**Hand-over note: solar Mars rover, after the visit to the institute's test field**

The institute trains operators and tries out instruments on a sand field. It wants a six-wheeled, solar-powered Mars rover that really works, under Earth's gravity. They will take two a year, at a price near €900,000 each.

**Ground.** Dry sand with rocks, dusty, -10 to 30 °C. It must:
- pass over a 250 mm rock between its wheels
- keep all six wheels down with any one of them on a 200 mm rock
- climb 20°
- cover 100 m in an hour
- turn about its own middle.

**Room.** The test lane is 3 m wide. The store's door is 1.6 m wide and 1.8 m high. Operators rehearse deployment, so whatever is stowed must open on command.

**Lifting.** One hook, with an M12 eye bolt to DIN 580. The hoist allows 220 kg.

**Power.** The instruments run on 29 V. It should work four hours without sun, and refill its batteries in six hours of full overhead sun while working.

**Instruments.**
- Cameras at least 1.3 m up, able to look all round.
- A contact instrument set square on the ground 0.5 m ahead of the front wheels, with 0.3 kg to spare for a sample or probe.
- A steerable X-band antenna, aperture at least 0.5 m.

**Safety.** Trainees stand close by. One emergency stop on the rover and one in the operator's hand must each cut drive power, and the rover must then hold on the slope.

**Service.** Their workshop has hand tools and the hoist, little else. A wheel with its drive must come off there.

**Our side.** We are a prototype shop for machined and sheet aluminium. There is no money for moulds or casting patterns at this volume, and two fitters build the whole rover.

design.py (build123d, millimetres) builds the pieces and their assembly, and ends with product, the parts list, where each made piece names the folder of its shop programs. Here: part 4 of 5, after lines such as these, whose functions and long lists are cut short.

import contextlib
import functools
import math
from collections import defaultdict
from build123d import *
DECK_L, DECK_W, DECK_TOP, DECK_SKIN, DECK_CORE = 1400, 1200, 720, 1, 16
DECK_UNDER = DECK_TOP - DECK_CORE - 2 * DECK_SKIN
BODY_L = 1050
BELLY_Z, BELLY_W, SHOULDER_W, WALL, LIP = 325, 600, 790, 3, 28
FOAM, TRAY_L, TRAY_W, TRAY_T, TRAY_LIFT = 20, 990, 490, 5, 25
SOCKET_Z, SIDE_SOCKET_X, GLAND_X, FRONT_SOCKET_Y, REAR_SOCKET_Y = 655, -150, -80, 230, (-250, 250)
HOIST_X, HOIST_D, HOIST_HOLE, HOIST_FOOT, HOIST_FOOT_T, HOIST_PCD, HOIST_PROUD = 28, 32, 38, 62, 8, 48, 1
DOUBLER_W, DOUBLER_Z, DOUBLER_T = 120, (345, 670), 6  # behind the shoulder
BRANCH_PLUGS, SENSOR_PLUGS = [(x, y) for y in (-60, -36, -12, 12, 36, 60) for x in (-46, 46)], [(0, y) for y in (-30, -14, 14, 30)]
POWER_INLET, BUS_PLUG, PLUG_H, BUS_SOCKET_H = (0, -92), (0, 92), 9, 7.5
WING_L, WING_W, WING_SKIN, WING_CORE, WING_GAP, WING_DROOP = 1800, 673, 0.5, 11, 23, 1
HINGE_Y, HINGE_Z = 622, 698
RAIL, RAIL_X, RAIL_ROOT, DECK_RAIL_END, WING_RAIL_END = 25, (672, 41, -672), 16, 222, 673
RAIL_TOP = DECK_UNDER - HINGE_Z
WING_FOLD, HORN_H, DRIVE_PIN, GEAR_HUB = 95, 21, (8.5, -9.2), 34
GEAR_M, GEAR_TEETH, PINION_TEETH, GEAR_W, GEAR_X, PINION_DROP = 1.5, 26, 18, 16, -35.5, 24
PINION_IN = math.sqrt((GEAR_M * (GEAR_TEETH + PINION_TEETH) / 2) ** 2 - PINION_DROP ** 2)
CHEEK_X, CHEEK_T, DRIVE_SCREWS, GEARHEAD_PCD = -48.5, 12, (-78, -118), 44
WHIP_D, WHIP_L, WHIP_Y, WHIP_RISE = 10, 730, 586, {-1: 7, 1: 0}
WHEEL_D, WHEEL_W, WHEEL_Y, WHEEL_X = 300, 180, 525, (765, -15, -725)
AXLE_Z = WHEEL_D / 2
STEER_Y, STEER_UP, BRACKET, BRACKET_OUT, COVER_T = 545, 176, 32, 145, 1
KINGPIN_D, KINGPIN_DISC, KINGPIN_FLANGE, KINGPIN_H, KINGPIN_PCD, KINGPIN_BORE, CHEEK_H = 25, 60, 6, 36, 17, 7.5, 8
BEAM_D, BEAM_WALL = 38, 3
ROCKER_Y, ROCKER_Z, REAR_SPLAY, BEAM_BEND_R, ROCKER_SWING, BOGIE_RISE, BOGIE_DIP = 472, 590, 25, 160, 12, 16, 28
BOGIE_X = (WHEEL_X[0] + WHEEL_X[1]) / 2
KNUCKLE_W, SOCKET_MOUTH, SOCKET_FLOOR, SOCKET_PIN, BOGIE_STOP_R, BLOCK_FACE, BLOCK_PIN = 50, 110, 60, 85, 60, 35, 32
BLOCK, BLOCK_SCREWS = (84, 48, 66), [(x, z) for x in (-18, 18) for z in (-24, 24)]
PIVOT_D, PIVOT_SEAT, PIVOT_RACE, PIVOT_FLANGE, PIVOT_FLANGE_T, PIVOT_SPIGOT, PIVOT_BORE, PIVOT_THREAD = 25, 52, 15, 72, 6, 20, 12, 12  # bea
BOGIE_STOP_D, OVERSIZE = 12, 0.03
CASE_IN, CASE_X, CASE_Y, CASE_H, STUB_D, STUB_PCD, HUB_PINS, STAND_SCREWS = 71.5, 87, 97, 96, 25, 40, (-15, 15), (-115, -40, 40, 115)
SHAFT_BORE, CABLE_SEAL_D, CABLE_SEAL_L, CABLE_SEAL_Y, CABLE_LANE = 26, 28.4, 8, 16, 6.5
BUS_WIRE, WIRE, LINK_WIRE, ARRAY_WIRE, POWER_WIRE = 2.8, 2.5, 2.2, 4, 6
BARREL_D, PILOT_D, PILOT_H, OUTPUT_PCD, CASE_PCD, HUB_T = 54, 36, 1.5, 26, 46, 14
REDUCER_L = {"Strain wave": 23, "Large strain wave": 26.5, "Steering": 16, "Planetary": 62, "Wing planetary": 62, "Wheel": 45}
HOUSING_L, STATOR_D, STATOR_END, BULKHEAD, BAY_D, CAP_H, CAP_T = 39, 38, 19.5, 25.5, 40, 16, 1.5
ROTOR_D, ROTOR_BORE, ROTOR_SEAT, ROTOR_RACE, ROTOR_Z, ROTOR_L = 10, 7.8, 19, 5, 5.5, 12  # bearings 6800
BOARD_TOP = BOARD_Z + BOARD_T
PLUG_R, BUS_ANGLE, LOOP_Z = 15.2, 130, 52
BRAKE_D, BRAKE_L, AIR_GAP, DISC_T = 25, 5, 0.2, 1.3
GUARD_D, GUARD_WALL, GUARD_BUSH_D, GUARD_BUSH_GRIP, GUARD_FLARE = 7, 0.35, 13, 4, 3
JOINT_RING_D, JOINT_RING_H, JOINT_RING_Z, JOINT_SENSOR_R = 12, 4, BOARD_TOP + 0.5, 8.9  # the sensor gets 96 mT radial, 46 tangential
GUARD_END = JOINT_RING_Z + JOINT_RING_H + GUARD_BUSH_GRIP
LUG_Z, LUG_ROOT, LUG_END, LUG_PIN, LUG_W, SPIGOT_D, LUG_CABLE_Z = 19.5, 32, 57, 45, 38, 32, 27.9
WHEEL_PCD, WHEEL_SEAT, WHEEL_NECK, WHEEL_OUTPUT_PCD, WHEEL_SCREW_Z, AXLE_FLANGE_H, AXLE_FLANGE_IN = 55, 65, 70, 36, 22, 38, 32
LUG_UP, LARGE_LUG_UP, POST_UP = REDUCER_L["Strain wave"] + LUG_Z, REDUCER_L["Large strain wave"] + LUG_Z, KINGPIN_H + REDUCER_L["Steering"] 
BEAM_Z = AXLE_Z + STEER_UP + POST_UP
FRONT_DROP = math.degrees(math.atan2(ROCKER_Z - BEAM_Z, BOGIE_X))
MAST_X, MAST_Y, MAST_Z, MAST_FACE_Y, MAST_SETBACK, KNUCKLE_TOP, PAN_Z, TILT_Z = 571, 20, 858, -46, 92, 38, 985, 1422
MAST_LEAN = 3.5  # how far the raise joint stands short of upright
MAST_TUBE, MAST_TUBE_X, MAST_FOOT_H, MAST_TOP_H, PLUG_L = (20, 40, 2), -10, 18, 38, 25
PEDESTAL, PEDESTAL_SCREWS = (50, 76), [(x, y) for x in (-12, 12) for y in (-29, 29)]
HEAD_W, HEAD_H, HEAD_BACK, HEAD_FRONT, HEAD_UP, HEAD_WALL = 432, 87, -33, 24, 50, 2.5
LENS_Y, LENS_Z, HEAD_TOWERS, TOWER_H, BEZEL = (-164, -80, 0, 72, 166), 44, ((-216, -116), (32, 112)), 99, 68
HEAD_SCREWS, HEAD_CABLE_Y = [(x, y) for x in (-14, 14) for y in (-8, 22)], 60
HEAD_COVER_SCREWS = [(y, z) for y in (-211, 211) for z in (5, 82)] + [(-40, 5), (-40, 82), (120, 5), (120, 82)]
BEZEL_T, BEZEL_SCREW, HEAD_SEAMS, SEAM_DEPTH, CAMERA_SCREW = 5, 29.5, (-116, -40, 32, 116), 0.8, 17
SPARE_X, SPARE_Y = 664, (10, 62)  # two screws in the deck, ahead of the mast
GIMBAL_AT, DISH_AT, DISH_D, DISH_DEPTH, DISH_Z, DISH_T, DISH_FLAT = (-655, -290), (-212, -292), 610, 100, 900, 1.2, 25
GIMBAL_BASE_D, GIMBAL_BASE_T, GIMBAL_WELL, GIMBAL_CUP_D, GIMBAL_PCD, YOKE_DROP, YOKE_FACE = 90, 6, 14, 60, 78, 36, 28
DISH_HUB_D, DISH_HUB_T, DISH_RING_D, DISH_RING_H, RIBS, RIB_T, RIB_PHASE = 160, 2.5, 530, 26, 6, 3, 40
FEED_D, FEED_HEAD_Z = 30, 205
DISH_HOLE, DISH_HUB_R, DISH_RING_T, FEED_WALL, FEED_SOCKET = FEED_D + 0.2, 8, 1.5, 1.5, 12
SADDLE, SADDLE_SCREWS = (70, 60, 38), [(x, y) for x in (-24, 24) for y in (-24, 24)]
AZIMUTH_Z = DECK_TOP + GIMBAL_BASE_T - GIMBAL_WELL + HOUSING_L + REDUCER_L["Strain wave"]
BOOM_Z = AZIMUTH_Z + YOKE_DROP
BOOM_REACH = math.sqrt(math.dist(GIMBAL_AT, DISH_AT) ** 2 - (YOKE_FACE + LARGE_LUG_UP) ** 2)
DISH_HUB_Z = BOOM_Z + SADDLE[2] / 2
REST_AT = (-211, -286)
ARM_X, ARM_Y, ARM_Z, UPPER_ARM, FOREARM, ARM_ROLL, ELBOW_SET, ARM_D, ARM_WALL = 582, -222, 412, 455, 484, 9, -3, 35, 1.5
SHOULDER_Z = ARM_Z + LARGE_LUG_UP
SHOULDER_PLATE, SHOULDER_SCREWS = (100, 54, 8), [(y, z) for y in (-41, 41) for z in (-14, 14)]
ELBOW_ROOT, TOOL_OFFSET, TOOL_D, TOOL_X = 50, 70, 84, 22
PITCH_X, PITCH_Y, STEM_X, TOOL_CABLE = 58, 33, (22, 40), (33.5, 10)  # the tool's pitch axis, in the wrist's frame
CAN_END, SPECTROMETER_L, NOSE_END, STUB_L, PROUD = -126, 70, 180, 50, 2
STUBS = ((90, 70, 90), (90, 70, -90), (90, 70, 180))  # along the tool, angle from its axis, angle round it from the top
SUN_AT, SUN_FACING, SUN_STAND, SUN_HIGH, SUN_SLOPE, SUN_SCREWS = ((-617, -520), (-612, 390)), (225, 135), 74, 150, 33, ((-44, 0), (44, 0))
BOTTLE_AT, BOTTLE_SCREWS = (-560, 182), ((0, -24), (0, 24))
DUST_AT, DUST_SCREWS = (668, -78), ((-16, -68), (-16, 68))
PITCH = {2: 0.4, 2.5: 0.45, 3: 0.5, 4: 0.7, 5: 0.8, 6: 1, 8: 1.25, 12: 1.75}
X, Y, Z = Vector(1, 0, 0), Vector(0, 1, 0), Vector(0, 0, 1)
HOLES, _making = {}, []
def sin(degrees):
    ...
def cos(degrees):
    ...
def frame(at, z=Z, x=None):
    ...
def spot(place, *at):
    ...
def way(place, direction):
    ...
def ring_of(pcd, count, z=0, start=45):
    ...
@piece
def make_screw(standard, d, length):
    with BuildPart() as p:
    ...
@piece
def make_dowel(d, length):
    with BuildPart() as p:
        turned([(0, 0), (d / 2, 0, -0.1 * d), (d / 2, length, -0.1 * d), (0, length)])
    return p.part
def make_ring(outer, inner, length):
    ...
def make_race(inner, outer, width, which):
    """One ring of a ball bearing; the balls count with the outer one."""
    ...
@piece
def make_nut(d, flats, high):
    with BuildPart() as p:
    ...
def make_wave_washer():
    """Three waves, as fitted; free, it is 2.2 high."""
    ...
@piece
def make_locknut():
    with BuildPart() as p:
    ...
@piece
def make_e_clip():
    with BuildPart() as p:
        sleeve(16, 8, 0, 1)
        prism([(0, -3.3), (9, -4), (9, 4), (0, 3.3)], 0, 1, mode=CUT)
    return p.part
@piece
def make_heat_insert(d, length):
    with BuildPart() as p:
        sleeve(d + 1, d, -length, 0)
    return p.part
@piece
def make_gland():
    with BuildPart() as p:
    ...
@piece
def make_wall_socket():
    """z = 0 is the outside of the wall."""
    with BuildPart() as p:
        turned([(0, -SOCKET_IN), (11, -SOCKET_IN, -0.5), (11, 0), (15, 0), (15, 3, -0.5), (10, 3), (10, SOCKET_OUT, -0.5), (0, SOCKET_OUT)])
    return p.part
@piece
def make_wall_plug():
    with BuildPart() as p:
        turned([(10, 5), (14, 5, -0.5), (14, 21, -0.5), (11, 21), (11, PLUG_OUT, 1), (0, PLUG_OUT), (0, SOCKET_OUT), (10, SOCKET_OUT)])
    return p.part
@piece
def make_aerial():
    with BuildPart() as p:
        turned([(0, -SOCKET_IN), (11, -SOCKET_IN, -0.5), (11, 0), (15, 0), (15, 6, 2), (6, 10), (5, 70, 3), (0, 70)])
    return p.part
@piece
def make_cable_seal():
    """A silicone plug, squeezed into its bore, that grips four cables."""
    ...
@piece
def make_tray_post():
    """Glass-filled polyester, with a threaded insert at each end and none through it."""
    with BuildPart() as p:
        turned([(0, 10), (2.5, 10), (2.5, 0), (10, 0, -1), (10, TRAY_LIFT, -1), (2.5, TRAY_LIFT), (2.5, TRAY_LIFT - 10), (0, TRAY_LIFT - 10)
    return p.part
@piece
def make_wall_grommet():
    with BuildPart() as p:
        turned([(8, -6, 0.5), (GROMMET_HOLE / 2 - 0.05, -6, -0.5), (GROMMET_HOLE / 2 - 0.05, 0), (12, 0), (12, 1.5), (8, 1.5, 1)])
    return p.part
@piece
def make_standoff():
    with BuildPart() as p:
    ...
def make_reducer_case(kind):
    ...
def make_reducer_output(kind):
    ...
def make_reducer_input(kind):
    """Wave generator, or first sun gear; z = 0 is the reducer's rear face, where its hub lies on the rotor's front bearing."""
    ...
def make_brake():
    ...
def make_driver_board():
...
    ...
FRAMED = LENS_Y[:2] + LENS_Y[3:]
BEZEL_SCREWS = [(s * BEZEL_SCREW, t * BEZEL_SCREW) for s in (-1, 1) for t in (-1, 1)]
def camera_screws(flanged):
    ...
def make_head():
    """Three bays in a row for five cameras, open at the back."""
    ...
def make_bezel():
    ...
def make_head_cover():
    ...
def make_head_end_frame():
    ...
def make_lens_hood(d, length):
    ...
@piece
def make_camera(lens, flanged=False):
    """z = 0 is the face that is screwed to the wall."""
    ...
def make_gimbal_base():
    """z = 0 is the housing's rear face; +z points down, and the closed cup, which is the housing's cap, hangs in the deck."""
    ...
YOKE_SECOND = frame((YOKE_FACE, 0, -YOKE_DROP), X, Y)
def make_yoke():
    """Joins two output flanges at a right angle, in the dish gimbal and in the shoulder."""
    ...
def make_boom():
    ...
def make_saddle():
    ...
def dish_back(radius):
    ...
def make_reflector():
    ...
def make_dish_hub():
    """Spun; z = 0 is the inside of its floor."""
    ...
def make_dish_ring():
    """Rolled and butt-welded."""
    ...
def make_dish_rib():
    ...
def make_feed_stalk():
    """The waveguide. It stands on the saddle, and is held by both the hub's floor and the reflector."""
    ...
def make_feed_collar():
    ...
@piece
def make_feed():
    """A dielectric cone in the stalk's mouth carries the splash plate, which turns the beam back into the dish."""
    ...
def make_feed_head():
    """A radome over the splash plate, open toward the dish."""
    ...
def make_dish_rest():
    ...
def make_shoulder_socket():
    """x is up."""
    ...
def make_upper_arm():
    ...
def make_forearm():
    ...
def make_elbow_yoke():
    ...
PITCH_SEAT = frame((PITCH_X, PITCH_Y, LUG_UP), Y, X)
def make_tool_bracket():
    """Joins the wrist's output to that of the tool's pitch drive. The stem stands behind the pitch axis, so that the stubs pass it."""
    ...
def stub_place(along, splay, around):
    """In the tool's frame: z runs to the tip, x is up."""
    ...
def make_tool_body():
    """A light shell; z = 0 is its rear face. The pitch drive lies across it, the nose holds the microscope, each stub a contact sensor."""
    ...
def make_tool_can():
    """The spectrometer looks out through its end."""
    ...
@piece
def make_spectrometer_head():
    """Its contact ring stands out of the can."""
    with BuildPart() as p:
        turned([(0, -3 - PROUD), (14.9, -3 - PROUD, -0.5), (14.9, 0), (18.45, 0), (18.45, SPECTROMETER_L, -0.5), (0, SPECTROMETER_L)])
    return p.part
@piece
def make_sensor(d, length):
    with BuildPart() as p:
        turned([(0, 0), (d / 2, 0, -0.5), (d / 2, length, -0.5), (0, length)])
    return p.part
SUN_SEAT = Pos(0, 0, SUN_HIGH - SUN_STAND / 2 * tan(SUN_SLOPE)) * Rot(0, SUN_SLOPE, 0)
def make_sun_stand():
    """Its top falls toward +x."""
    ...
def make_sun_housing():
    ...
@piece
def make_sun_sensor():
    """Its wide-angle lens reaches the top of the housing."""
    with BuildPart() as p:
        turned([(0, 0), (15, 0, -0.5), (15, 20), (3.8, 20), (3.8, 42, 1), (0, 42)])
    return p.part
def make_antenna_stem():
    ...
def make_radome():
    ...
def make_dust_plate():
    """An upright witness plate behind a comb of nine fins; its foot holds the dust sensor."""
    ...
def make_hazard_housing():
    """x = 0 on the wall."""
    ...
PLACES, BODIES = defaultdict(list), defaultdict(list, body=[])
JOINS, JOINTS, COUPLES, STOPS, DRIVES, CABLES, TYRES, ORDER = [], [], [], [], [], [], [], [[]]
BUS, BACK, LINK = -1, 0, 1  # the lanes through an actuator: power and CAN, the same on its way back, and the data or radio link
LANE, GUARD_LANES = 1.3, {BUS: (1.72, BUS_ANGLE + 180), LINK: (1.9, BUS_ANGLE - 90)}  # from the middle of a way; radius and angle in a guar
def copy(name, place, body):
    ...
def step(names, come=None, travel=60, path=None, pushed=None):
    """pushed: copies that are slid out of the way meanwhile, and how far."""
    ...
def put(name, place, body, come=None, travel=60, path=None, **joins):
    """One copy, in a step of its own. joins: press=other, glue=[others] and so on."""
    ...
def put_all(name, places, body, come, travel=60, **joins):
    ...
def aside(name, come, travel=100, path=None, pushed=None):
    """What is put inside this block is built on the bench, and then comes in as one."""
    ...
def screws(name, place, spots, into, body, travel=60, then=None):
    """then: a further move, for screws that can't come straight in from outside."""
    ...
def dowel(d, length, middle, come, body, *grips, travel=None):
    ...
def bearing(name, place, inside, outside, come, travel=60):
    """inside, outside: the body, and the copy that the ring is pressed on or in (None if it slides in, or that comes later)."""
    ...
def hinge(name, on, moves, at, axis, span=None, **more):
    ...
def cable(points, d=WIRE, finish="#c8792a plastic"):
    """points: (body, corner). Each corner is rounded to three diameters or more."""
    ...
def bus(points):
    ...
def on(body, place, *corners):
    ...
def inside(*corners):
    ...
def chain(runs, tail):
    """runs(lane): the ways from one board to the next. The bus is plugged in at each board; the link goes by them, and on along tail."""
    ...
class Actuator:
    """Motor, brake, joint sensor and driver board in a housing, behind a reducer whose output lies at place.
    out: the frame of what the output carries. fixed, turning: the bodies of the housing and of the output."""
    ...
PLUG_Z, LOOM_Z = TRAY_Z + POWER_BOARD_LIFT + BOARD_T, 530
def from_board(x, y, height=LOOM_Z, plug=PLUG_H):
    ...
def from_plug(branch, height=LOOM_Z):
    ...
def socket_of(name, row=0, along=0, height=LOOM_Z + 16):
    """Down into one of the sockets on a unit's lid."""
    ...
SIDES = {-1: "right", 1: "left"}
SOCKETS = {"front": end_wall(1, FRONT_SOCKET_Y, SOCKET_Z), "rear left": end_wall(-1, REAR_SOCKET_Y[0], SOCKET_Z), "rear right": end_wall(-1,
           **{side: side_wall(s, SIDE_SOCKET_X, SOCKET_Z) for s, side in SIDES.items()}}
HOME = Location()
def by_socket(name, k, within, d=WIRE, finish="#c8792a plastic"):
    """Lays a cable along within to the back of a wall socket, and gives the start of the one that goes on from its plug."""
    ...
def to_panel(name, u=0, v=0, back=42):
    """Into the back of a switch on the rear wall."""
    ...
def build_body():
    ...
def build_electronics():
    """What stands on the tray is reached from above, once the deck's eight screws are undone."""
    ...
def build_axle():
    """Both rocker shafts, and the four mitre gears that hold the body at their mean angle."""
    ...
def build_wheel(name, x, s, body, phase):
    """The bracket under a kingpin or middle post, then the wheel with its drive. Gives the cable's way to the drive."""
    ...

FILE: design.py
def build_suspension(s, shaft):
    side, out, ahead = SIDES[s], Y * s, Vector(cos(FRONT_DROP), 0, -sin(FRONT_DROP))
    rocker, bogie, top = side + " rocker", side + " bogie", AXLE_Z + STEER_UP
    pivot, knee = Vector(0, s * ROCKER_Y, ROCKER_Z), Vector(BOGIE_X, s * ROCKER_Y, BEAM_Z)
    hub_at, housing_at, block_at = frame(pivot, Y, ahead), frame(knee, Y, -ahead), frame((BOGIE_X, s * STEER_Y, BEAM_Z), Z, X * -s)
    pin_at, post_at = frame(spot(block_at, 0, BLOCK_FACE, 0), -out, X), Pos(WHEEL_X[1], s * STEER_Y, top)
    start, bend, end = (pivot + p for p in rear_arm_line(s))
    back, splay = (bend - start).normalized(), (bend - end).normalized()

    def steering(name, x, lug, fixed, tube_copy):
        at = (x, s * STEER_Y, top + KINGPIN_H)
        with aside(name + " steering", -lug):
            unit = Actuator(name + " steering", frame(at, Z, lug), frame(at, Z, out), "Steering", fixed, name + " bracket", "Large lug housing", "Steering cap")
        unit.pinned(tube_copy)
        return unit

    with aside(side + " suspension", out, 320):
        hub = put("Rocker hub", hub_at, rocker)
        arm = put("Front arm", frame(pivot + ahead * SOCKET_FLOOR, ahead, Y), rocker, ahead, glue=hub)
        dowel(5, 50, pivot + ahead * SOCKET_PIN, out, rocker, hub, arm)
        housing = put("Bogie housing", housing_at, rocker, ahead, glue=arm)
        dowel(5, 50, knee - ahead * SOCKET_PIN, out, rocker, housing, arm)
        inner, outer = (frame(knee + out * (t * (KNUCKLE_W / 2 - PIVOT_RACE)), out * t) for t in SIDES)
        bearing("Bogie bearing", inner, (bogie, None), (rocker, housing), -out)
        put("Bogie spacer", frame(inner.position, out), bogie, out)
        bearing("Bogie bearing", outer, (bogie, None), (rocker, housing), out)
        stop = dowel(BOGIE_STOP_D, 70, knee + ahead * BOGIE_STOP_R + out * 10, out, rocker, housing)
        face = frame(knee + out * (KNUCKLE_W / 2), out)
        sensor = [copy("Bogie sensor", face, rocker), copy("Bogie sensor ring", face * Pos(0, 0, 1), bogie)]
        step(sensor, out)
        tail = put(side.title() + " rear arm", Pos(pivot), rocker, back, glue=hub)
        dowel(5, 50, pivot + back * SOCKET_PIN, out, rocker, hub, tail)
        rear = steering(side + " rear", WHEEL_X[2], splay, rocker, tail)
        with aside(bogie, out, 120):
            block = put("Bogie block", block_at, bogie)
            pin = put("Bogie pin", pin_at, bogie, -out, glue=sensor[1])
            screws("Screw M6x60", block_at, [(u, 5 - BLOCK[1] / 2, v) for u, v in BLOCK_SCREWS], Y, bogie, 90)
            beam = put("Bogie tube", frame(block_at.position - X * (s * BOGIE_TUBE_L / 2), X * s, Z), bogie, X, 440, glue=block)
            for t in SIDES:
                dowel(5, 50, block_at.position + X * (t * BLOCK_PIN), Z, bogie, block, beam, travel=90)
            put("Bogie grommet", pin_at * Pos(0, 0, BEAM_D / 2 - BEAM_WALL - BLOCK_FACE - 1), bogie, -out, 110, glue=pin)
            post = put("Middle post", post_at, bogie, -X, glue=beam)
            dowel(4, 36, spot(post_at, LUG_PIN, 0, POST_UP), Z, bogie, post, beam)
            front = steering(side + " front", WHEEL_X[0], -X, bogie, beam)
        JOINS.append([sensor[0], housing, "glue"])
        put("Locknut", pin_at * Pos(0, 0, BOGIE_GAP + KNUCKLE_W), bogie, -out)
        hinge(bogie, rocker, bogie, knee, Y, [-BOGIE_RISE, BOGIE_DIP], holds_by="load")  # the ground sets it
        STOPS.extend({"joint": bogie, "at": at, "between": [stop, block]} for at in (-BOGIE_RISE, BOGIE_DIP))
        for unit in (front, rear):
            unit.drives(Z, [-90, 90], 10)
        to_front = build_wheel(side + " front", WHEEL_X[0], s, front.turning, 0)
        to_middle = build_wheel(side + " middle", WHEEL_X[1], s, bogie, 15)
        to_rear = build_wheel(side + " rear", WHEEL_X[2], s, rear.turning, 0)
    for z in HUB_PINS:
        dowel(8, 60, pivot + Y * z + Z * 2, Z, rocker, hub, shaft)
    put("Cable seal", frame(pivot + out * (HUB_PINS[1] + 4.5), out, Z), rocker, out, press=shaft)

    def to_port(start, u, v, arm_way, lane):
        """From the board through the differential's floor and the rocker shaft, and round into a socket of the hub."""
        port, x, y, z = pivot + arm_way * (SOCKET_FLOOR - 9) + Y.cross(arm_way) * lane, u * CABLE_LANE, s * (CABLE_SEAL_Y - v * CABLE_LANE), v * CABLE_LANE
        return (start + inside((x, y, 515), (x, y, ROCKER_Z + z))
                + [(rocker, Vector(x, s * 110, ROCKER_Z + z)), (rocker, pivot + Vector(x, s * 36, z)), (rocker, port + out * 36), (rocker, port)])

    for wheel, onward in (("front", 1), ("middle", -1)):
        port, bore_at = knee - ahead * (SOCKET_FLOOR - 9) + Y.cross(ahead) * (4.2 * onward), X * (2 * onward)
        run = to_port(from_plug(f"{side} {wheel}", 450), 1, onward, ahead, 4.2 * onward) + [(rocker, port), (rocker, port - out * 56), (bogie, knee + bore_at - out * 56), (bogie, block_at.position + bore_at + out * 5)]
        bus(run + (front.by_lug() if onward > 0 else on(bogie, post_at, (75, 5 * s, POST_UP), (36, 5 * s, POST_UP), (16, 0, POST_UP), (0, 0, POST_UP)) + to_middle))
    bus(to_port(from_plug(side + " rear", 450), -1, 1, back, 4.2) + [(rocker, bend - back * 45 + Y.cross(back) * 4.2), (rocker, bend - splay * 45)] + rear.by_lug())
    bus(front.by_shaft() + to_front)
    bus(rear.by_shaft() + to_rear)
    port, lane = knee - ahead * (SOCKET_FLOOR - 9), Y.cross(ahead) * 8
    along_arm = (pivot + ahead * 72 + lane, knee - ahead * 72 + lane, port, port + out * 29, knee - ahead * 30 + out * 28)
    cable(to_port(from_board(*SENSOR_PLUGS[1 + (s > 0)], 450), -1, -1, ahead, 0) + [(rocker, p) for p in along_arm], 1.5)


def build_arm():
    top = Vector(ARM_X, ARM_Y, ARM_Z)
    yoke_at, axis = Pos(top), Vector(sin(ARM_ROLL), 0, cos(ARM_ROLL))
    pitch_at, socket_at = yoke_at * YOKE_SECOND, frame((BODY_L / 2, ARM_Y, SHOULDER_Z), X, Z)
    root = spot(pitch_at, 0, 0, REDUCER_L["Planetary"] + LUG_Z)
    ahead = Y.cross(axis) * cos(ELBOW_SET) + Y * sin(ELBOW_SET)
    elbow_at = frame(root + Y * UPPER_ARM - axis * LARGE_LUG_UP, axis, ahead)
    wrist_at = elbow_at * Pos(FOREARM, 0, LARGE_LUG_UP - LUG_UP)
    tool_at, nod_at = wrist_at * frame((TOOL_X, TOOL_OFFSET, LUG_UP), X, Z), wrist_at * PITCH_SEAT
    with aside("arm", X, 120):
        socket = put("Shoulder socket", socket_at, "body")
        with aside("shoulder yaw", X):
            yaw = Actuator("shoulder yaw", frame(top, Z, -X), yoke_at, "Large strain wave", "body", "shoulder", "Large lug housing")
        yaw.pinned(socket, 40)
        put("Yoke", yoke_at, "shoulder", -Z)
        yaw.carries(yoke_at)
        with aside("shoulder pitch", X):
            pitch = Actuator("shoulder pitch", pitch_at, pitch_at, "Planetary", "upper arm", "shoulder")
        pitch.carries(pitch_at)
        upper = put("Upper arm tube", frame(root + Y * LUG_ROOT, Y, X), "upper arm", Y)
        pitch.pinned(upper)
        with aside("elbow", Y):
            elbow = Actuator("elbow", frame(elbow_at.position, axis, -Y), elbow_at, "Large strain wave", "upper arm", "forearm", "Large lug housing")
        elbow.pinned(upper)
        yoke = put("Elbow yoke", elbow_at, "forearm", -axis, 120)
        elbow.carries(elbow_at)
        fore = put("Forearm tube", elbow_at * frame((ELBOW_ROOT, 0, LARGE_LUG_UP), X, Z), "forearm", ahead, glue=yoke)
        dowel(4, 36, spot(elbow_at, ELBOW_ROOT + PIN_IN, 0, LARGE_LUG_UP), axis, "forearm", yoke, fore)
        with aside("wrist", ahead):
            wrist = Actuator("wrist", wrist_at * Rot(0, 0, 180), wrist_at, "Strain wave", "forearm", "tool bracket")
        wrist.pinned(fore)
        put("Tool bracket", wrist_at, "tool bracket", -axis)
        wrist.carries(wrist_at)
        with aside("tool head", way(nod_at, Z), 120):
            nod = Actuator("tool pitch", nod_at, nod_at, "Strain wave", "tool", "tool bracket", "Plain housing", None)
            tool = put("Tool body", tool_at, "tool", way(nod_at, Z), 100)
            screws("Screw M3x20", nod.rear, ring_of(CASE_PCD, 4, CAP_H - 3.2), -Z, "tool")
            put("Microscope", tool_at * Pos(0, 0, NOSE_END - 42), "tool", ahead, 80, glue=tool)
            with aside("tool can", -ahead):
                can = put("Tool can", tool_at, "tool", glue=tool)
                put("Spectrometer head", tool_at * Pos(0, 0, CAN_END + 3), "tool", ahead, 140, glue=can)
            for stub in STUBS:
                put("Contact sensor", tool_at * stub_place(*stub) * Pos(0, 0, STUB_L - 23), "tool", way(tool_at * stub_place(*stub), Z), glue=tool)
        nod.carries(nod_at)
    screws("Black screw M5x25", socket_at, [(z, y, SHOULDER_PLATE[2]) for y, z in SHOULDER_SCREWS], -Z, "body")
    put_all("Nut M5", [socket_at * frame((z, y, -WALL - DOUBLER_T), -Z) for y, z in SHOULDER_SCREWS], "body", -X, 40)
    yaw.drives(Z, [-105, 15], 3)
    pitch.drives(X, [-60, 60], 3, carried=True, after={"shoulder yaw": -70, "elbow": 75})
    elbow.drives(axis, [-20, 160], 3, after={"shoulder yaw": -90})
    wrist.drives(axis, [-165, 15], 5)
    nod.drives(way(nod_at, Z), [-117, 93], 5, carried=True, after={"shoulder yaw": -70, "elbow": 75})

    def runs(lane):
        y, port = LANE * lane, Vector(*TOOL_CABLE) + Vector(-0.3, 1) * (LANE * lane)
        start = from_plug("arm") + inside((120, -236, LOOM_Z)) if lane == BUS else socket_of("Computer", -1, 14)[::-1]
        elbow_way = ((0, y, -9), (ELBOW_ROOT - 8, y, -9), (ELBOW_ROOT - 8, y, LARGE_LUG_UP), (ELBOW_ROOT + 8, -5 * lane, LARGE_LUG_UP), (ELBOW_ROOT + 40, -5 * lane, LARGE_LUG_UP))
        wrist_way = ((0, y, -HUB_T - 6), port - Z * (HUB_T + 6), port + Z * 12, (PITCH_X + y, 2, LUG_UP))
        return [start + inside((488, -232 + 4 * lane, LOOM_Z), (488, ARM_Y - 5 * lane, SHOULDER_Z + 2)) + yaw.by_lug(lane)[1:],
                yaw.by_shaft(lane) + on("shoulder", yoke_at, (0, y, -YOKE_DROP)) + pitch.by_shaft(lane)[::-1],
                pitch.by_lug(lane)[::-1] + elbow.by_lug(lane),
                elbow.by_shaft(lane) + on("forearm", elbow_at, *elbow_way) + wrist.by_lug(lane),
                wrist.by_shaft(lane) + on("tool bracket", wrist_at, *wrist_way) + nod.by_shaft(lane)[::-1]]

    def past_drive(side, y):
        """Between the pitch drive and the shell, back to the spectrometer's controller."""
        return on("tool", tool_at, (side * 24, y, 66), (side * 32.5, y, 52), (side * 32.5, y, 24), (side * 16, y, 2), (side * 4, y, -30), (side * 4, y, CAN_END + 3 + SPECTROMETER_L))

    chain(runs, on("tool", nod.motor, (11, 0, LOOP_Z), (18, 0, LOOP_Z - 5.5), (34, 0, LOOP_Z - 5.5), (41, 0, 22)) + on("tool", tool_at, (8, 0, 78)) + past_drive(1, -3))
    cable(on("tool", tool_at, (0, 0, NOSE_END - 42), (0, 0, 90)) + past_drive(1, 0), 1.5)
    for k, stub in enumerate(STUBS):
        cable(on("tool", tool_at * stub_place(*stub), (0, 0, STUB_L - 23), (0, 0, -7)) + past_drive(-1, 2 * k - 2), 1.5)
    return spot(tool_at, 0, 0, NOSE_END + PROUD)


def build_mast():
    face, pan = Vector(MAST_X, MAST_FACE_Y, MAST_Z), Vector(MAST_X - MAST_SETBACK, MAST_Y)
    lean = Pos(face) * Rot(0, -MAST_LEAN, 0) * Pos(-face)
    up, ahead, level = way(lean, Z), way(lean, X), lambda z: lean * Pos(pan + Z * z)
    knuckle_at, column_at, foot_at, top_at = frame(face, Y, up), level(PAN_Z), level(PAN_TOP), level(TILT_Z - LUG_ROOT - MAST_TOP_H)
    bracket_at, head_at = level(TILT_Z) * frame(Y * LUG_UP, -Y, Z), level(TILT_Z + HEAD_UP)
    with aside("mast", Z):
        pedestal = put("Pedestal", Pos(MAST_X, PEDESTAL_Y, DECK_TOP), "body")
        with aside("mast raise", Z):
            lift = Actuator("mast raise", frame(face, Y, -Z), knuckle_at, "Planetary", "body", "mast foot")
        lift.pinned(pedestal, 40)
        with aside("pan unit", -Y, 200):
            swing = Actuator("head pan", column_at * Rot(0, 0, 45), column_at, "Strain wave", "mast", "mast foot", "Plain housing", None)
            foot = put("Mast foot", foot_at, "mast", up)
            screws("Screw M3x16", foot_at, ring_of(CASE_PCD, 4, 8.8, 0), -Z, "mast")
            put("Pan column", column_at, "mast foot", -up)
            screws("Screw M4x16", column_at, ring_of(OUTPUT_PCD, 4, -9.5), Z, "mast foot", 110)
            put("Mast knuckle", knuckle_at, "mast foot", -up)
            screws("Screw M3x16", level(MAST_Z + KNUCKLE_TOP - 8), ring_of(CASE_PCD, 4), Z, "mast foot")
        lift.carries(knuckle_at)
        mast = put("Mast tube", foot_at * Pos(MAST_TUBE_X, 0, MAST_FOOT_H), "mast", up, glue=foot)
        top = put("Mast top", top_at, "mast", up, glue=mast)
        with aside("head tilt", up):
            nod = Actuator("head tilt", bracket_at * Rot(0, 0, 180), bracket_at, "Strain wave", "mast", "head")
        nod.pinned(top, 40)
        with aside("head", Y, 320):
            head = put("Head", head_at, "head")
            put("Head grommet", head_at * Pos(0, HEAD_CABLE_Y, 0), "head", -up, glue=head)
            for y, hood in zip(LENS_Y, ("Long hood", "Wide hood", "Short hood", "Long hood", "Wide hood")):
                eye = head_at * frame((HEAD_FRONT, y, LENS_Z), X, Y)
                put("Camera" if y in FRAMED else "Flanged camera", eye * Pos(0, 0, -3), "head", -ahead, 90)
                screws("Button screw M3x8", eye, camera_screws(y not in FRAMED), -Z, "head")
                if y in FRAMED:
                    put("Bezel", eye, "head", ahead)
                    screws("Button screw M3x8", eye * Pos(0, 0, BEZEL_T), BEZEL_SCREWS, -Z, "head")
                put(hood, eye, "head", ahead, glue=head)
            for s in SIDES:
                put("Head end frame", head_at * frame((0, s * HEAD_W / 2 + 3 * (s > 0), 0), -Y, X), "head", Y * s, glue=head)
            cover_at = head_at * frame((HEAD_BACK - 1.5, 0, 0), X, Y)
            put("Head cover", cover_at, "head", -ahead)
            screws("Button screw M3x8", cover_at, HEAD_COVER_SCREWS, Z, "head")
            put("Head bracket", bracket_at, "head", -up)
            screws("Screw M4x16", head_at, [(x, y, -9) for x, y in HEAD_SCREWS], Z, "head")
        nod.carries(bracket_at)
        drum = bracket_at * frame((0, 0, DRUM_END), -Z, X)
        put("Flat cap", drum, "head", Y)
        screws("Screw M3x20", drum, ring_of(CASE_PCD, 4, CAP_H - 3.2), -Z, "head")
    screws("Screw M5x30", Pos(MAST_X, PEDESTAL_Y, DECK_UNDER), PEDESTAL_SCREWS, Z, "body")
    lift.drives(Y, [MAST_LEAN - 90, MAST_LEAN], 2, after={"dish elevation": 90})
    swing.drives(up, [-180, 180], 10, carried=True)
    nod.drives(Y, [-90, 90], 10)

    def up_the_mast(x, y):
        return on("mast", foot_at, (x, y, MAST_FOOT_H - 4)) + on("mast", top_at, (x, y, 6))

    def runs(lane):
        """Bus and link go through the pan drive unplugged, so that the length of the mast takes their twist."""
        y, under = LANE * lane, DECK_UNDER - 7
        within = from_plug("mast") + inside((130, 30, LOOM_Z), (280, 200, 600)) if lane == BUS else socket_of("Computer", -1, 6, 620)[::-1]
        start = by_socket("front", 1 + lane, within, *((LINK_WIRE, "grey plastic") if lane == LINK else (BUS_WIRE,)))
        return [start + inside((MAST_X + 12, FRONT_SOCKET_Y - 50, under), (MAST_X + y, 140, under), (MAST_X + y, PEDESTAL_Y, under), (MAST_X + y, PEDESTAL_Y, DECK_TOP + 30)) + lift.by_lug(lane),
                lift.by_shaft(lane) + on("mast foot", knuckle_at, (y, 0, -18), (y, -38, -18), (20, y - MAST_SETBACK, MAST_Y - MAST_FACE_Y)) + swing.straight_through(lane)[:1]
                + [("mast", swing.in_guard(lane, GUARD_END + 3))] + up_the_mast(MAST_TUBE_X + 2.2, 1.5 * lane) + nod.by_lug(lane)[1:]]

    into_head = ((0, HEAD_CABLE_Y, -HEAD_UP), (0, HEAD_CABLE_Y, 17), (-20, HEAD_CABLE_Y, 17), (-20, LENS_Y[3], LENS_Z - 6), (-3, LENS_Y[3], LENS_Z - 6))
    chain(runs, nod.by_shaft(LINK) + on("head", head_at, *into_head))
    bus(swing.to_plug(1)[1:] + on("mast", swing.motor, (*bus_plug(1), BOARD_TOP + BUS_SOCKET_H + 3)) + up_the_mast(MAST_TUBE_X - 2.2, 0) + nod.by_lug(BACK)[1:])
    for a, b in zip(LENS_Y, LENS_Y[1:]):
        cable(on("head", head_at, (-3, a + 10, LENS_Z), (-18, a + 10, LENS_Z), (-18, b - 10, LENS_Z), (-3, b - 10, LENS_Z)), LINK_WIRE, "grey plastic")
    return spot(head_at, HEAD_FRONT, 0, LENS_Z)


def build_dish():
    top, line = Vector(*GIMBAL_AT, AZIMUTH_Z), Vector(*DISH_AT) - Vector(*GIMBAL_AT)
    heading = math.degrees(math.atan2(line.Y, line.X) - math.atan2(YOKE_FACE + LARGE_LUG_UP, BOOM_REACH))
    ahead, across = Vector(cos(heading), sin(heading)), Vector(-sin(heading), cos(heading))
    yoke_at = frame(top, -Z, across)
    lift_at, saddle_at, dish_at = frame(spot(yoke_at, YOKE_FACE, 0, -YOKE_DROP), across, ahead), frame((*DISH_AT, BOOM_Z), Z, ahead), Pos(*DISH_AT, DISH_Z)
    launcher_at = Pos(*DISH_AT, DISH_HUB_Z + 10)
    put("Dish rest", Pos(*REST_AT, DECK_TOP), "body", Z)
    screws("Screw M5x30", HOME, [(*REST_AT, DECK_UNDER)], Z, "body")
    with aside("dish azimuth", Z):
        turn = Actuator("dish azimuth", frame(top, -Z, X), yoke_at, "Strain wave", "body", "gimbal", "Plain housing", "Gimbal base")
    screws("Button screw M5x16", Pos(*GIMBAL_AT, DECK_TOP + GIMBAL_BASE_T), ring_of(GIMBAL_PCD, 4), -Z, "body", 90)
    put("Yoke", yoke_at, "gimbal", Z)
    turn.carries(yoke_at)
    with aside("dish", None, path=[across * 12, Z * 200]):
        lift = Actuator("dish elevation", lift_at, lift_at, "Large strain wave", "dish", "gimbal", "Large lug housing")
        boom = put("Boom", frame(spot(lift_at, LUG_ROOT, 0, LARGE_LUG_UP), ahead, across), "dish", ahead)
        lift.pinned(boom)
        saddle = put("Saddle", saddle_at, "dish", ahead, 90, glue=boom)
        put("Short grommet", saddle_at * Pos(0, 0, SADDLE[2] / 2 - 4), "dish", Z, glue=saddle)
        floor = saddle_at * Pos(0, 0, SADDLE[2] / 2 + DISH_HUB_T)
        hub = put("Dish hub", floor, "dish", Z)
        screws("Screw M4x10", floor, SADDLE_SCREWS, -Z, "dish", 110)
        with aside("reflector", Z, 120):
            reflector = put("Reflector", dish_at, "dish")
            ring = put("Dish ring", dish_at * Pos(0, 0, dish_back(DISH_RING_D / 2 - DISH_RING_T) - 0.1), "dish", -Z, 90, glue=reflector)
            ribs = put_all("Dish rib", [dish_at * Rot(0, 0, RIB_PHASE + 360 * k / RIBS) * frame((0, RIB_T / 2, 0), -Y, X) for k in range(RIBS)], "dish", -Z, 90, glue=reflector)
            stalk = put("Feed stalk", dish_at, "dish", Z, 120)
            put("Feed collar", dish_at, "dish", Z, 200, glue=[reflector, stalk])
            put("Launcher", launcher_at, "dish", -Z, glue=stalk)
            feed = put("Feed", dish_at * Pos(0, 0, FEED_HEAD_Z), "dish", Z, glue=stalk)
            put("Feed head", dish_at * Pos(0, 0, FEED_HEAD_Z), "dish", Z, glue=feed)
        JOINS.append([stalk, hub, "glue"])
        JOINS.extend([rib, other, "glue"] for rib in ribs for other in (hub, ring))
    lift.carries(lift_at)
    turn.drives(Z, [-175, 175], 3, after={"dish elevation": 90})
    lift.drives(-across, [0, 90], 3, carried=True)
    port = spot(turn.rear, *bus_plug(1), 60)
    bus(by_socket("rear right", 0, from_plug("dish azimuth") + inside((-130, -40, LOOM_Z), (-300, -220, 600)), BUS_WIRE) + inside(port) + turn.to_plug(1)[1:])

    def runs(lane):
        """Bus and coaxial cable hang in a loop under the deck, and go through the azimuth drive unplugged."""
        y, foot = LANE * lane, Vector(*GIMBAL_AT, 510) + Y * (LANE * lane)
        within = from_plug("dish elevation") + inside((-130, 0, LOOM_Z), (-300, -210, 600)) if lane == BUS else socket_of("Transponder", -1, 0, 522)[::-1] + inside((-130, 30, 522), (-300, -200, 600))
        start = by_socket("rear right", 3 + lane, within, *((LINK_WIRE, "grey plastic") if lane == LINK else (BUS_WIRE,)))
        return [start + inside(foot + Vector(60, 25), foot) + turn.straight_through(lane)[::-1] + on("gimbal", yoke_at, (0, y, -YOKE_DROP)) + lift.by_shaft(lane)[::-1]]

    chain(runs, lift.by_lug(LINK)[::-1] + on("dish", saddle_at, (0, 0, 0)) + on("dish", launcher_at, (0, 0, 0)))


def cell_leads(body, box, panel):
    """Both leads of a cell field, down through its panel into the junction box."""
    for x, colour in ((-1.5, "red plastic"), (1.5, "black plastic")):
        cable(on(body, box, (x, 0, -panel), (x, 0, 0)), 2, colour)


def array_inlet(s, k, d):
    """From the array's isolator to a side socket, and the start of the lead that goes on to a cell field."""
    return by_socket(SIDES[s], k, to_panel("array", -4, 3 * s + k - 1.5)[::-1] + inside((-420, -60 + 20 * s, 560 + 5 * k), (-200, s * 200, 600 + 5 * k)), d)


def rail_frame(s, x):
    return frame((x, s * HINGE_Y, HINGE_Z), Z, X * s)


def build_deck():
    core_z, rails = DECK_UNDER + DECK_SKIN, {}
    with aside("deck", Z, 200):
        under = put("Deck bottom skin", Pos(0, 0, DECK_UNDER), "body")
        core = put("Deck core", Pos(0, 0, core_z), "body", Z, glue=under)
        for name, spots in (("Tapped insert", DECK_TAPPED + DECK_BLIND), ("Deck insert", DECK_THROUGH)):
            put_all(name, [Pos(x, y, core_z) for x, y in spots], "body", Z, glue=core)
        skin = put("Deck top skin", Pos(0, 0, DECK_TOP - DECK_SKIN), "body", Z, glue=core)
        put("Lid insulation", Pos(0, 0, DECK_UNDER - FOAM), "body", -Z, glue=under)
        put("Hoist seal", Pos(HOIST_X, 0, DECK_UNDER), "body", Z, press=core)
        screws("Black screw M5x16", Pos(SPARE_X, 0, DECK_TOP), [(0, y) for y in SPARE_Y], -Z, "body")
        put_all("Deck grommet", [Pos(x, y, DECK_UNDER) for x, y in DECK_PORTS], "body", Z, glue=core)
        for s, side in SIDES.items():
            put(side.title() + " deck cells", Pos(0, 0, DECK_TOP), "body", Z, glue=skin)
            box = frame((ARRAY_PORT[0], s * ARRAY_PORT[1], DECK_UNDER), -Z, X)
            put("Junction box", box, "body", -Z, glue=under)
            cell_leads("body", box, DECK_TOP - DECK_UNDER)
            cable(array_inlet(s, 2, WIRE) + on("body", box, (-60, 0, 6), (-22, 0, 6)))
            for x, name in zip(RAIL_X, ("Front rail", "Drive rail", side.title() + " rear rail")):
                with aside(f"{side} rail {x}", -Z):
                    rails[s, x] = put(name, rail_frame(s, x), "body")
                    put("Hinge bush", rail_frame(s, x) * frame((0.5, 0, 0), X), "body", X * -s, press=rails[s, x])
            back = Vector(-cos(WHIP_RISE[s]), 0, sin(WHIP_RISE[s]))
            root = Vector(RAIL_X[2], s * WHIP_Y, DECK_UNDER - RAIL / 2 - 2) - back * 12
            put("Whip", frame(root, back), "body", back, glue=rails[s, RAIL_X[2]])
            cable(by_socket("rear " + side, 1, socket_of("Radar", s, 0, 600)[::-1]) + inside((-605, s * 340, 680), root - back * 45, root))
        screws("Black screw M5x25", Pos(0, 0, DECK_TOP), DECK_RAIL_SPOTS, -Z, "body")
        for at, facing, side in zip(SUN_AT, SUN_FACING, SIDES.values()):
            place = Pos(*at, DECK_TOP) * Rot(0, 0, facing)
            stand = put("Sun sensor stand", place, "body", Z)
            screws("Button screw M5x16", place, [(u, v, 4) for u, v in SUN_SCREWS], -Z, "body", 180)
            seat = place * SUN_SEAT
            with aside(side + " sun sensor", way(seat, Z)):
                housing = put("Sun sensor housing", seat, "body", glue=stand)
                put("Sun sensor", seat * Pos(0, 0, 12), "body", way(seat, -Z), glue=housing)
            start = by_socket("rear " + side, 3, socket_of("Computer", 0, 5 * (at[1] > 0), 670)[::-1], finish="white plastic")
            cable(start + on("body", place, (0, 0, -50), (0, 0, SUN_HIGH - 26)) + on("body", seat, (0, 0, 4), (0, 0, 12)), finish="white plastic")
        stem = put("Antenna stem", Pos(*BOTTLE_AT, DECK_TOP), "body", Z)
        screws("Button screw M5x20", Pos(*BOTTLE_AT, DECK_TOP + 8), BOTTLE_SCREWS, -Z, "body", 120)
        put("Helix antenna", Pos(*BOTTLE_AT, DECK_TOP + 96), "body", Z, glue=stem)
        put("Radome", Pos(*BOTTLE_AT, DECK_TOP + 82), "body", Z, 120, glue=stem)
        cable(by_socket("rear left", 0, socket_of("Radio", 1, 0, 600)[::-1]) + inside((*BOTTLE_AT, SOCKET_Z), (*BOTTLE_AT, DECK_TOP + 96)))
        plate = put("Dust plate", Pos(*DUST_AT, DECK_TOP), "body", Z)
        put("Dust sensor", Pos(*DUST_PORT, DECK_TOP + 20), "body", Z, 100, glue=plate)
        screws("Button screw M5x16", Pos(*DUST_AT, DECK_TOP + 6), DUST_SCREWS, -Z, "body", 140)
        cable(by_socket("front", 1, socket_of("Spectrometer", 1, 0, 600)[::-1]) + inside((625, 180, DECK_UNDER - 6), (*DUST_PORT, DECK_UNDER - 6), (*DUST_PORT, DECK_TOP + 20)))
        eye = build_mast()
        build_dish()
    screws("Screw M5x16", Pos(0, 0, DECK_UNDER - WALL), DECK_BLIND, Z, "body", 40)
    return eye, rails


def build_wing(s, deck_rail):
    side = SIDES[s]
    wing, axis, droop = side + " wing", X * s, Rot(-WING_DROOP, 0, 0)
    under = Pos(0, s * HINGE_Y, HINGE_Z) * Rot(-s * WING_DROOP, 0, 0) * Pos(0, s * (WING_GAP + WING_W / 2), RAIL_TOP)
    top, up, marks = under * Pos(0, 0, WING_CORE + 2 * WING_SKIN), way(under, Z), wing_marks(WING_SPOTS)
    box = under * frame((WING_PORT[0], s * (WING_PORT[1] - WING_GAP - WING_W / 2), 0), -Z, X)
    across = {x: rail_frame(s, x) * frame((0, 0, 0), X, Y) for x in RAIL_X}
    hub, ratio = across[RAIL_X[1]], GEAR_TEETH / PINION_TEETH
    # The rails are hung on their pins first, so that each finds its own place; the panel is then screwed to them as they lie.
    rails = {x: put("Driven wing rail" if x == RAIL_X[1] else "Wing rail", rail_frame(s, x) * droop, wing, Y * s) for x in RAIL_X}
    for x in RAIL_X[::2]:
        put("Hinge pin", across[x], wing, -axis, press=rails[x])
        put("Hinge clip", across[x] * Pos(0, 0, RAIL / 2 + 0.22) * Rot(0, 0, 90), wing, -Z, 30)
    with aside(wing + " gear", -axis):
        gear = put("Hinge gear", hub * Rot(0, 0, GEAR_PHASE - WING_DROOP), wing, press=rails[RAIL_X[1]])
        dowel(6, 20, spot(hub * Rot(0, 0, -WING_DROOP), *DRIVE_PIN, 1 - RAIL / 2), axis, wing, gear, rails[RAIL_X[1]])
    with aside(wing + " panel", up, 40):
        low = put("Wing bottom skin", under, wing)
        core = put("Wing core", under * Pos(0, 0, WING_SKIN), wing, up, glue=low)
        for name, spots in (("Wing insert", marks), ("Tapped wing insert", wing_marks(WING_BLIND))):
            put_all(name, [under * Pos(x, y, WING_SKIN) for x, y, _ in spots], wing, up, glue=core)
        skin = put("Wing skin", top * Pos(0, 0, -WING_SKIN), wing, up, glue=core)
        put("Wing grommet", box * Pos(0, 0, -WING_CORE - 2 * WING_SKIN), wing, up, glue=core)
        put("Wing cells", top, wing, up, glue=skin)
        put("Junction box", box, wing, -up, glue=low)
        cell_leads(wing, box, WING_CORE + 2 * WING_SKIN)
    screws("Black screw M5x20", top, marks, -Z, wing)
    screws("Screw M5x35", under * Pos(0, 0, -RAIL), wing_marks(WING_BLIND), Z, wing)
    shaft = hub * Pos(-PINION_IN, -PINION_DROP, 0)
    teeth, cheek = shaft * Rot(0, 0, GEAR_PHASE + 180 + 180 / PINION_TEETH + WING_DROOP * ratio), hub * Pos(0, 0, CHEEK_X)
    flip, pinion_body = frame((0, 0, CHEEK_X + 2), -Z, X), wing + " pinion"
    with aside(wing + " drive", None, path=[-axis * 40, -Z * 20, Y * (s * 60), -Z * 40]):
        drive = Actuator(wing, shaft * Rot(0, 0, 45) * flip, teeth * flip, "Wing planetary", "body", pinion_body, "Plain housing", "Port cap")
        bracket = put("Drive bracket", cheek, "body", axis, 80)
        screws("Screw M4x16", cheek, [at + Z * (CHEEK_T - 4.5) for at in GEARHEAD_SCREWS], -Z, "body")
        put("Hinge bush", cheek * frame((0, 0, CHEEK_T), -Z), "body", axis, press=bracket)
        put("Gear guard", cheek * Pos(-PINION_IN, -PINION_DROP, CHEEK_T), "body", axis, glue=bracket)
        pinion = put("Wing pinion", teeth * Pos(0, 0, GEAR_X), pinion_body, axis)
        put("End washer", teeth * Pos(0, 0, GEAR_X + GEAR_W), pinion_body, axis)
        screws("Screw M4x10", teeth, [(0, 0, GEAR_X + GEAR_W + 1.5)], -Z, pinion_body)
    screws("Screw M6x50", cheek, [(y, RAIL_TOP - RAIL / 2, 0) for y in DRIVE_SCREWS], Z, "body", 54, then=Vector(0, 0, -60))
    hinge(wing, "body", wing, hub.position, axis, [0, WING_DROOP + WING_FOLD], after={"dish elevation": 90})
    STOPS.extend({"joint": wing, "at": at, "between": [rails[RAIL_X[1]], deck_rail]} for at in (0, WING_DROOP + WING_FOLD))
    hinge(pinion_body, "body", pinion_body, shaft.position, axis)
    COUPLES.append({"follows": pinion_body, "drive": wing, "ratio": -ratio, "between": [pinion, gear]})
    drive.drives(axis, None, 2, via=pinion_body, stage=0.93 * ratio)
    entry, loop_x = spot(drive.rear, *bus_plug(1), 40), -200
    start = by_socket(side, 0, from_plug(wing, 500) + inside((SIDE_SOCKET_X + 70, s * 90, 500), (SIDE_SOCKET_X, s * 200, 560)), BUS_WIRE)
    bus(start + inside((entry.X, s * 500, 655), entry) + drive.to_plug(1)[1:])
    slack = inside((loop_x, s * (HINGE_Y - 70), HINGE_Z - 8), (loop_x, s * (HINGE_Y - 10), HINGE_Z - 50)) + [(wing, Vector(loop_x, s * (HINGE_Y + 50), HINGE_Z - 6))]
    cable(array_inlet(s, 1, ARRAY_WIRE) + slack + on(wing, box, (loop_x - WING_PORT[0], 0, 6), (-22, 0, 6)), ARRAY_WIRE)


def build_rover():
    """Gives the tool's tip and the middle lens."""
    build_body()
    tip = build_arm()
    build_electronics()
    for s, shaft in build_axle().items():
        build_suspension(s, shaft)
    eye, rails = build_deck()
    for s in SIDES:
        build_wing(s, rails[s, RAIL_X[1]])
    for place in SOCKETS.values():  # with these five plugs off, no cable ties the deck to the body
        put("Wall plug", place, "body", way(place, Z), 20)
    return tip, eye


def made(name, material, finish):
    return {"folder": name.lower().replace(" ", "_"), "material": material, "finish": finish}

def bought(name, grams, finish, part=None, threads=(), **more):
    """part: its tapped holes are listed as threads."""
    tapped = [thread(False, h["d"], PITCH[h["d"]], h["at"], h["at"] + h["along"] * h["depth"]) for h in HOLES.get(id(part), ()) if h["kind"] == "tap"]
    return {"bought": name, "grams": grams, "finish": finish, **({"threads": [*tapped, *threads]} if tapped or threads else {}), **more}


def thread(male, d, pitch, start, end):
    return {"male": male, "d": d, "pitch": pitch, "from": tuple(start), "to": tuple(end)}


if __name__ == "__main__":
    tool_tip, middle_lens = build_rover()
    assembly = Compound(children=[
        *[place * make_tub() for place in PLACES["Tub"]],  # Tub
        *[place * make_end_wall(1) for place in PLACES["Front wall"]],  # Front wall
        *[place * make_end_wall(-1) for place in PLACES["Rear wall"]],  # Rear wall
        *[place * make_end_insulation(1) for place in PLACES["Front insulation"]],  # Front insulation
        *[place * make_end_insulation(-1) for place in PLACES["Rear insulation"]],  # Rear insulation
        *[place * make_side_insulation() for place in PLACES["Side insulation"]],  # Side insulation
        *[place * make_floor_insulation() for place in PLACES["Floor insulation"]],  # Floor insulation
        *[place * make_lid_insulation() for place in PLACES["Lid insulation"]],  # Lid insulation
        *[place * make_shoulder_doubler() for place in PLACES["Shoulder doubler"]],  # Shoulder doubler
        *[place * make_shoulder_insulation() for place in PLACES["Shoulder insulation"]],  # Shoulder insulation
        *[place * make_axle_seal() for place in PLACES["Axle seal"]],  # Axle seal
        *[place * make_tray() for place in PLACES["Tray"]],  # Tray
        *[place * make_power_board() for place in PLACES["Distribution board"]],  # Distribution board
        *[place * make_driver_board() for place in PLACES["Driver board"]],  # Driver board
        *[place * make_axle_stand() for place in PLACES["Axle stand"]],  # Axle stand
        *[place * make_axle_cap() for place in PLACES["Axle cap"]],  # Axle cap
        *[place * make_axle_tube() for place in PLACES["Axle tube"]],  # Axle tube
        *[place * make_rocker_shaft() for place in PLACES["Rocker shaft"]],  # Rocker shaft
        *[place * make_differential_case() for place in PLACES["Differential case"]],  # Differential case
        *[place * make_differential_cover(True) for place in PLACES["Differential lid"]],  # Differential lid
        *[place * make_differential_cover(False) for place in PLACES["Differential floor"]],  # Differential floor
        *[place * make_hoist_post() for place in PLACES["Hoist post"]],  # Hoist post
        *[place * make_pinion_stub() for place in PLACES["Pinion stub"]],  # Pinion stub
        *[place * make_bush(*PINION_BUSH) for place in PLACES["Pinion bush"]],  # Pinion bush
        *[place * make_rocker_hub() for place in PLACES["Rocker hub"]],  # Rocker hub
        *[place * make_front_arm() for place in PLACES["Front arm"]],  # Front arm
        *[place * make_rear_arm(-1) for place in PLACES["Right rear arm"]],  # Right rear arm
        *[place * make_rear_arm(1) for place in PLACES["Left rear arm"]],  # Left rear arm
        *[place * make_bogie_housing() for place in PLACES["Bogie housing"]],  # Bogie housing
        *[place * make_bogie_pin() for place in PLACES["Bogie pin"]],  # Bogie pin
        *[place * make_bogie_spacer() for place in PLACES["Bogie spacer"]],  # Bogie spacer
        *[place * make_bogie_block() for place in PLACES["Bogie block"]],  # Bogie block
        *[place * make_bogie_tube() for place in PLACES["Bogie tube"]],  # Bogie tube
        *[place * make_middle_post() for place in PLACES["Middle post"]],  # Middle post
        *[place * make_kingpin() for place in PLACES["Kingpin"]],  # Kingpin
        *[place * make_kingpin_housing() for place in PLACES["Kingpin housing"]],  # Kingpin housing
        *[place * make_wheel_bracket() for place in PLACES["Wheel bracket"]],  # Wheel bracket
        *[place * make_bracket_cover() for place in PLACES["Bracket cover"]],  # Bracket cover
        *[place * make_axle_flange() for place in PLACES["Axle flange"]],  # Axle flange
        *[place * make_wheel_housing() for place in PLACES["Wheel housing"]],  # Wheel housing
        *[place * make_wheel_hub() for place in PLACES["Wheel hub"]],  # Wheel hub
        *[place * make_spoke_ring() for place in PLACES["Spoke ring"]],  # Spoke ring
        *[place * make_spoke() for place in PLACES["Spoke"]],  # Spoke
        *[place * make_rim() for place in PLACES["Rim"]],  # Rim
        *[place * make_rim_hoop() for place in PLACES["Rim hoop"]],  # Rim hoop
        *[place * make_rim_ring() for place in PLACES["Rim ring"]],  # Rim ring
        *[place * make_grouser() for place in PLACES["Grouser"]],  # Grouser
        *[place * make_lug_housing(False) for place in PLACES["Lug housing"]],  # Lug housing
        *[place * make_lug_housing(True) for place in PLACES["Large lug housing"]],  # Large lug housing
        *[place * make_plain_housing() for place in PLACES["Plain housing"]],  # Plain housing
        *[place * make_bearing_shield() for place in PLACES["Bearing shield"]],  # Bearing shield
        *[place * make_rotor_shaft() for place in PLACES["Rotor shaft"]],  # Rotor shaft
        *[place * make_guard_tube("Strain wave") for place in PLACES["Guard tube"]],  # Guard tube
        *[place * make_guard_tube("Planetary") for place in PLACES["Long guard tube"]],  # Long guard tube
        *[place * make_guard_bush() for place in PLACES["Guard bush"]],  # Guard bush
        *[place * make_flat_cap(False) for place in PLACES["Flat cap"]],  # Flat cap
        *[place * make_flat_cap(True) for place in PLACES["Port cap"]],  # Port cap
        *[place * make_steering_cap() for place in PLACES["Steering cap"]],  # Steering cap
        *[place * make_deck_layer("top") for place in PLACES["Deck top skin"]],  # Deck top skin
        *[place * make_deck_layer("bottom") for place in PLACES["Deck bottom skin"]],  # Deck bottom skin
        *[place * make_wing_layer("top") for place in PLACES["Wing skin"]],  # Wing skin
        *[place * make_wing_layer("bottom") for place in PLACES["Wing bottom skin"]],  # Wing bottom skin
        *[place * make_post(INSERT_D, DECK_CORE, True) for place in PLACES["Tapped insert"]],  # Tapped insert
        *[place * make_post(INSERT_D, DECK_CORE, False) for place in PLACES["Deck insert"]],  # Deck insert
        *[place * make_post(INSERT_D, WING_CORE, False) for place in PLACES["Wing insert"]],  # Wing insert
        *[place * make_post(INSERT_D, WING_CORE, True) for place in PLACES["Tapped wing insert"]],  # Tapped wing insert
        *[place * make_deck_rail("front") for place in PLACES["Front rail"]],  # Front rail
        *[place * make_deck_rail("drive") for place in PLACES["Drive rail"]],  # Drive rail
        *[place * make_deck_rail(-1) for place in PLACES["Right rear rail"]],  # Right rear rail
        *[place * make_deck_rail(1) for place in PLACES["Left rear rail"]],  # Left rear rail
        *[place * make_wing_rail(False) for place in PLACES["Wing rail"]],  # Wing rail
        *[place * make_wing_rail(True) for place in PLACES["Driven wing rail"]],  # Driven wing rail
        *[place * make_hinge_pin() for place in PLACES["Hinge pin"]],  # Hinge pin
        *[place * make_bush(*HINGE_BUSH) for place in PLACES["Hinge bush"]],  # Hinge bush
        *[place * make_hinge_gear() for place in PLACES["Hinge gear"]],  # Hinge gear
        *[place * make_wing_pinion() for place in PLACES["Wing pinion"]],  # Wing pinion
        *[place * make_drive_bracket() for place in PLACES["Drive bracket"]],  # Drive bracket
        *[place * make_gear_guard() for place in PLACES["Gear guard"]],  # Gear guard
        *[place * make_pedestal() for place in PLACES["Pedestal"]],  # Pedestal
        *[place * make_mast_knuckle() for place in PLACES["Mast knuckle"]],  # Mast knuckle
        *[place * make_pan_column() for place in PLACES["Pan column"]],  # Pan column
        *[place * make_mast_foot() for place in PLACES["Mast foot"]],  # Mast foot
        *[place * make_mast_tube() for place in PLACES["Mast tube"]],  # Mast tube
        *[place * make_mast_top() for place in PLACES["Mast top"]],  # Mast top
        *[place * make_head_bracket() for place in PLACES["Head bracket"]],  # Head bracket
        *[place * make_head() for place in PLACES["Head"]],  # Head
        *[place * make_head_cover() for place in PLACES["Head cover"]],  # Head cover
        *[place * make_head_end_frame() for place in PLACES["Head end frame"]],  # Head end frame
        *[place * make_bezel() for place in PLACES["Bezel"]],  # Bezel
        *[place * make_lens_hood(26, 62) for place in PLACES["Long hood"]],  # Long hood
        *[place * make_lens_hood(34, 48) for place in PLACES["Wide hood"]],  # Wide hood
        *[place * make_lens_hood(36, 10) for place in PLACES["Short hood"]],  # Short hood
        *[place * make_gimbal_base() for place in PLACES["Gimbal base"]],  # Gimbal base
        *[place * make_yoke() for place in PLACES["Yoke"]],  # Yoke
        *[place * make_boom() for place in PLACES["Boom"]],  # Boom
        *[place * make_saddle() for place in PLACES["Saddle"]],  # Saddle
        *[place * make_dish_hub() for place in PLACES["Dish hub"]],  # Dish hub
        *[place * make_reflector() for place in PLACES["Reflector"]],  # Reflector
        *[place * make_dish_ring() for place in PLACES["Dish ring"]],  # Dish ring
        *[place * make_dish_rib() for place in PLACES["Dish rib"]],  # Dish rib
        *[place * make_feed_stalk() for place in PLACES["Feed stalk"]],  # Feed stalk
        *[place * make_feed_collar() for place in PLACES["Feed collar"]],  # Feed collar
        *[place * make_feed_head() for place in PLACES["Feed head"]],  # Feed head
        *[place * make_dish_rest() for place in PLACES["Dish rest"]],  # Dish rest
        *[place * make_shoulder_socket() for place in PLACES["Shoulder socket"]],  # Shoulder socket
        *[place * make_upper_arm() for place in PLACES["Upper arm tube"]],  # Upper arm tube
        *[place * make_elbow_yoke() for place in PLACES["Elbow yoke"]],  # Elbow yoke
        *[place * make_forearm() for place in PLACES["Forearm tube"]],  # Forearm tube
        *[place * make_tool_bracket() for place in PLACES["Tool bracket"]],  # Tool bracket
        *[place * make_tool_body() for place in PLACES["Tool body"]],  # Tool body
        *[place * make_tool_can() for place in PLACES["Tool can"]],  # Tool can
        *[place * make_sun_stand() for place in PLACES["Sun sensor stand"]],  # Sun sensor stand
        *[place * make_sun_housing() for place in PLACES["Sun sensor housing"]],  # Sun sensor housing
        *[place * make_antenna_stem() for place in PLACES["Antenna stem"]],  # Antenna stem
        *[place * make_radome() for place in PLACES["Radome"]],  # Radome
        *[place * make_dust_plate() for place in PLACES["Dust plate"]],  # Dust plate
        *[place * make_hazard_housing() for place in PLACES["Hazard housing"]],  # Hazard housing
        *[place * make_reducer_case("Strain wave") for place in PLACES["Strain wave reducer case"]],  # Strain wave reducer case
        *[place * make_reducer_output("Strain wave") for place in PLACES["Strain wave reducer output"]],  # Strain wave reducer output
        *[place * make_reducer_input("Strain wave") for place in PLACES["Strain wave reducer input"]],  # Strain wave reducer input
        *[place * make_reducer_case("Large strain wave") for place in PLACES["Large strain wave reducer case"]],  # Large strain wave reducer case
        *[place * make_reducer_output("Large strain wave") for place in PLACES["Large strain wave reducer output"]],  # Large strain wave reducer output
        *[place * make_reducer_input("Large strain wave") for place in PLACES["Large strain wave reducer input"]],  # Large strain wave reducer input
        *[place * make_reducer_case("Steering") for place in PLACES["Steering reducer case"]],  # Steering reducer case
        *[place * make_reducer_output("Steering") for place in PLACES["Steering reducer output"]],  # Steering reducer output
        *[place * make_reducer_input("Steering") for place in PLACES["Steering reducer input"]],  # Steering reducer input
        *[place * make_reducer_case("Planetary") for place in PLACES["Planetary reducer case"]],  # Planetary reducer case
        *[place * make_reducer_output("Planetary") for place in PLACES["Planetary reducer output"]],  # Planetary reducer output
        *[place * make_reducer_input("Planetary") for place in PLACES["Planetary reducer input"]],  # Planetary reducer input
        *[place * make_reducer_case("Wing planetary") for place in PLACES["Wing planetary reducer case"]],  # Wing planetary reducer case
        *[place * make_reducer_output("Wing planetary") for place in PLACES["Wing planetary reducer output"]],  # Wing planetary reducer output
        *[place * make_reducer_input("Wing planetary") for place in PLACES["Wing planetary reducer input"]],  # Wing planetary reducer input
        *[place * make_reducer_case("Wheel") for place in PLACES["Wheel reducer case"]],  # Wheel reducer case
        *[place * make_reducer_output("Wheel") for place in PLACES["Wheel reducer output"]],  # Wheel reducer output
        *[place * make_reducer_input("Wheel") for place in PLACES["Wheel reducer input"]],  # Wheel reducer input
        *[place * make_ring(STATOR_D - 0.04, 24.6, STATOR_END - 2.5) for place in PLACES["Stator"]],  # Stator
        *[place * make_ring(24, 12.02, ROTOR_L) for place in PLACES["Rotor"]],  # Rotor
        *[place * make_brake() for place in PLACES["Brake"]],  # Brake
        *[place * make_ring(24, ROTOR_D + 0.02, DISC_T) for place in PLACES["Brake disc"]],  # Brake disc
        *[place * make_ring(JOINT_RING_D, GUARD_D + 0.04, JOINT_RING_H) for place in PLACES["Joint ring"]],  # Joint ring
        *[place * make_wave_washer() for place in PLACES["Wave washer"]],  # Wave washer
        *[place * make_race(ROTOR_D, ROTOR_SEAT, ROTOR_RACE, "inner") for place in PLACES["Rotor bearing inner ring"]],  # Rotor bearing inner ring
        *[place * make_race(ROTOR_D, ROTOR_SEAT, ROTOR_RACE, "outer") for place in PLACES["Rotor bearing outer ring"]],  # Rotor bearing outer ring
        *[place * make_race(WHEEL_SEAT, 85, 10, "inner") for place in PLACES["Hub bearing inner ring"]],  # Hub bearing inner ring
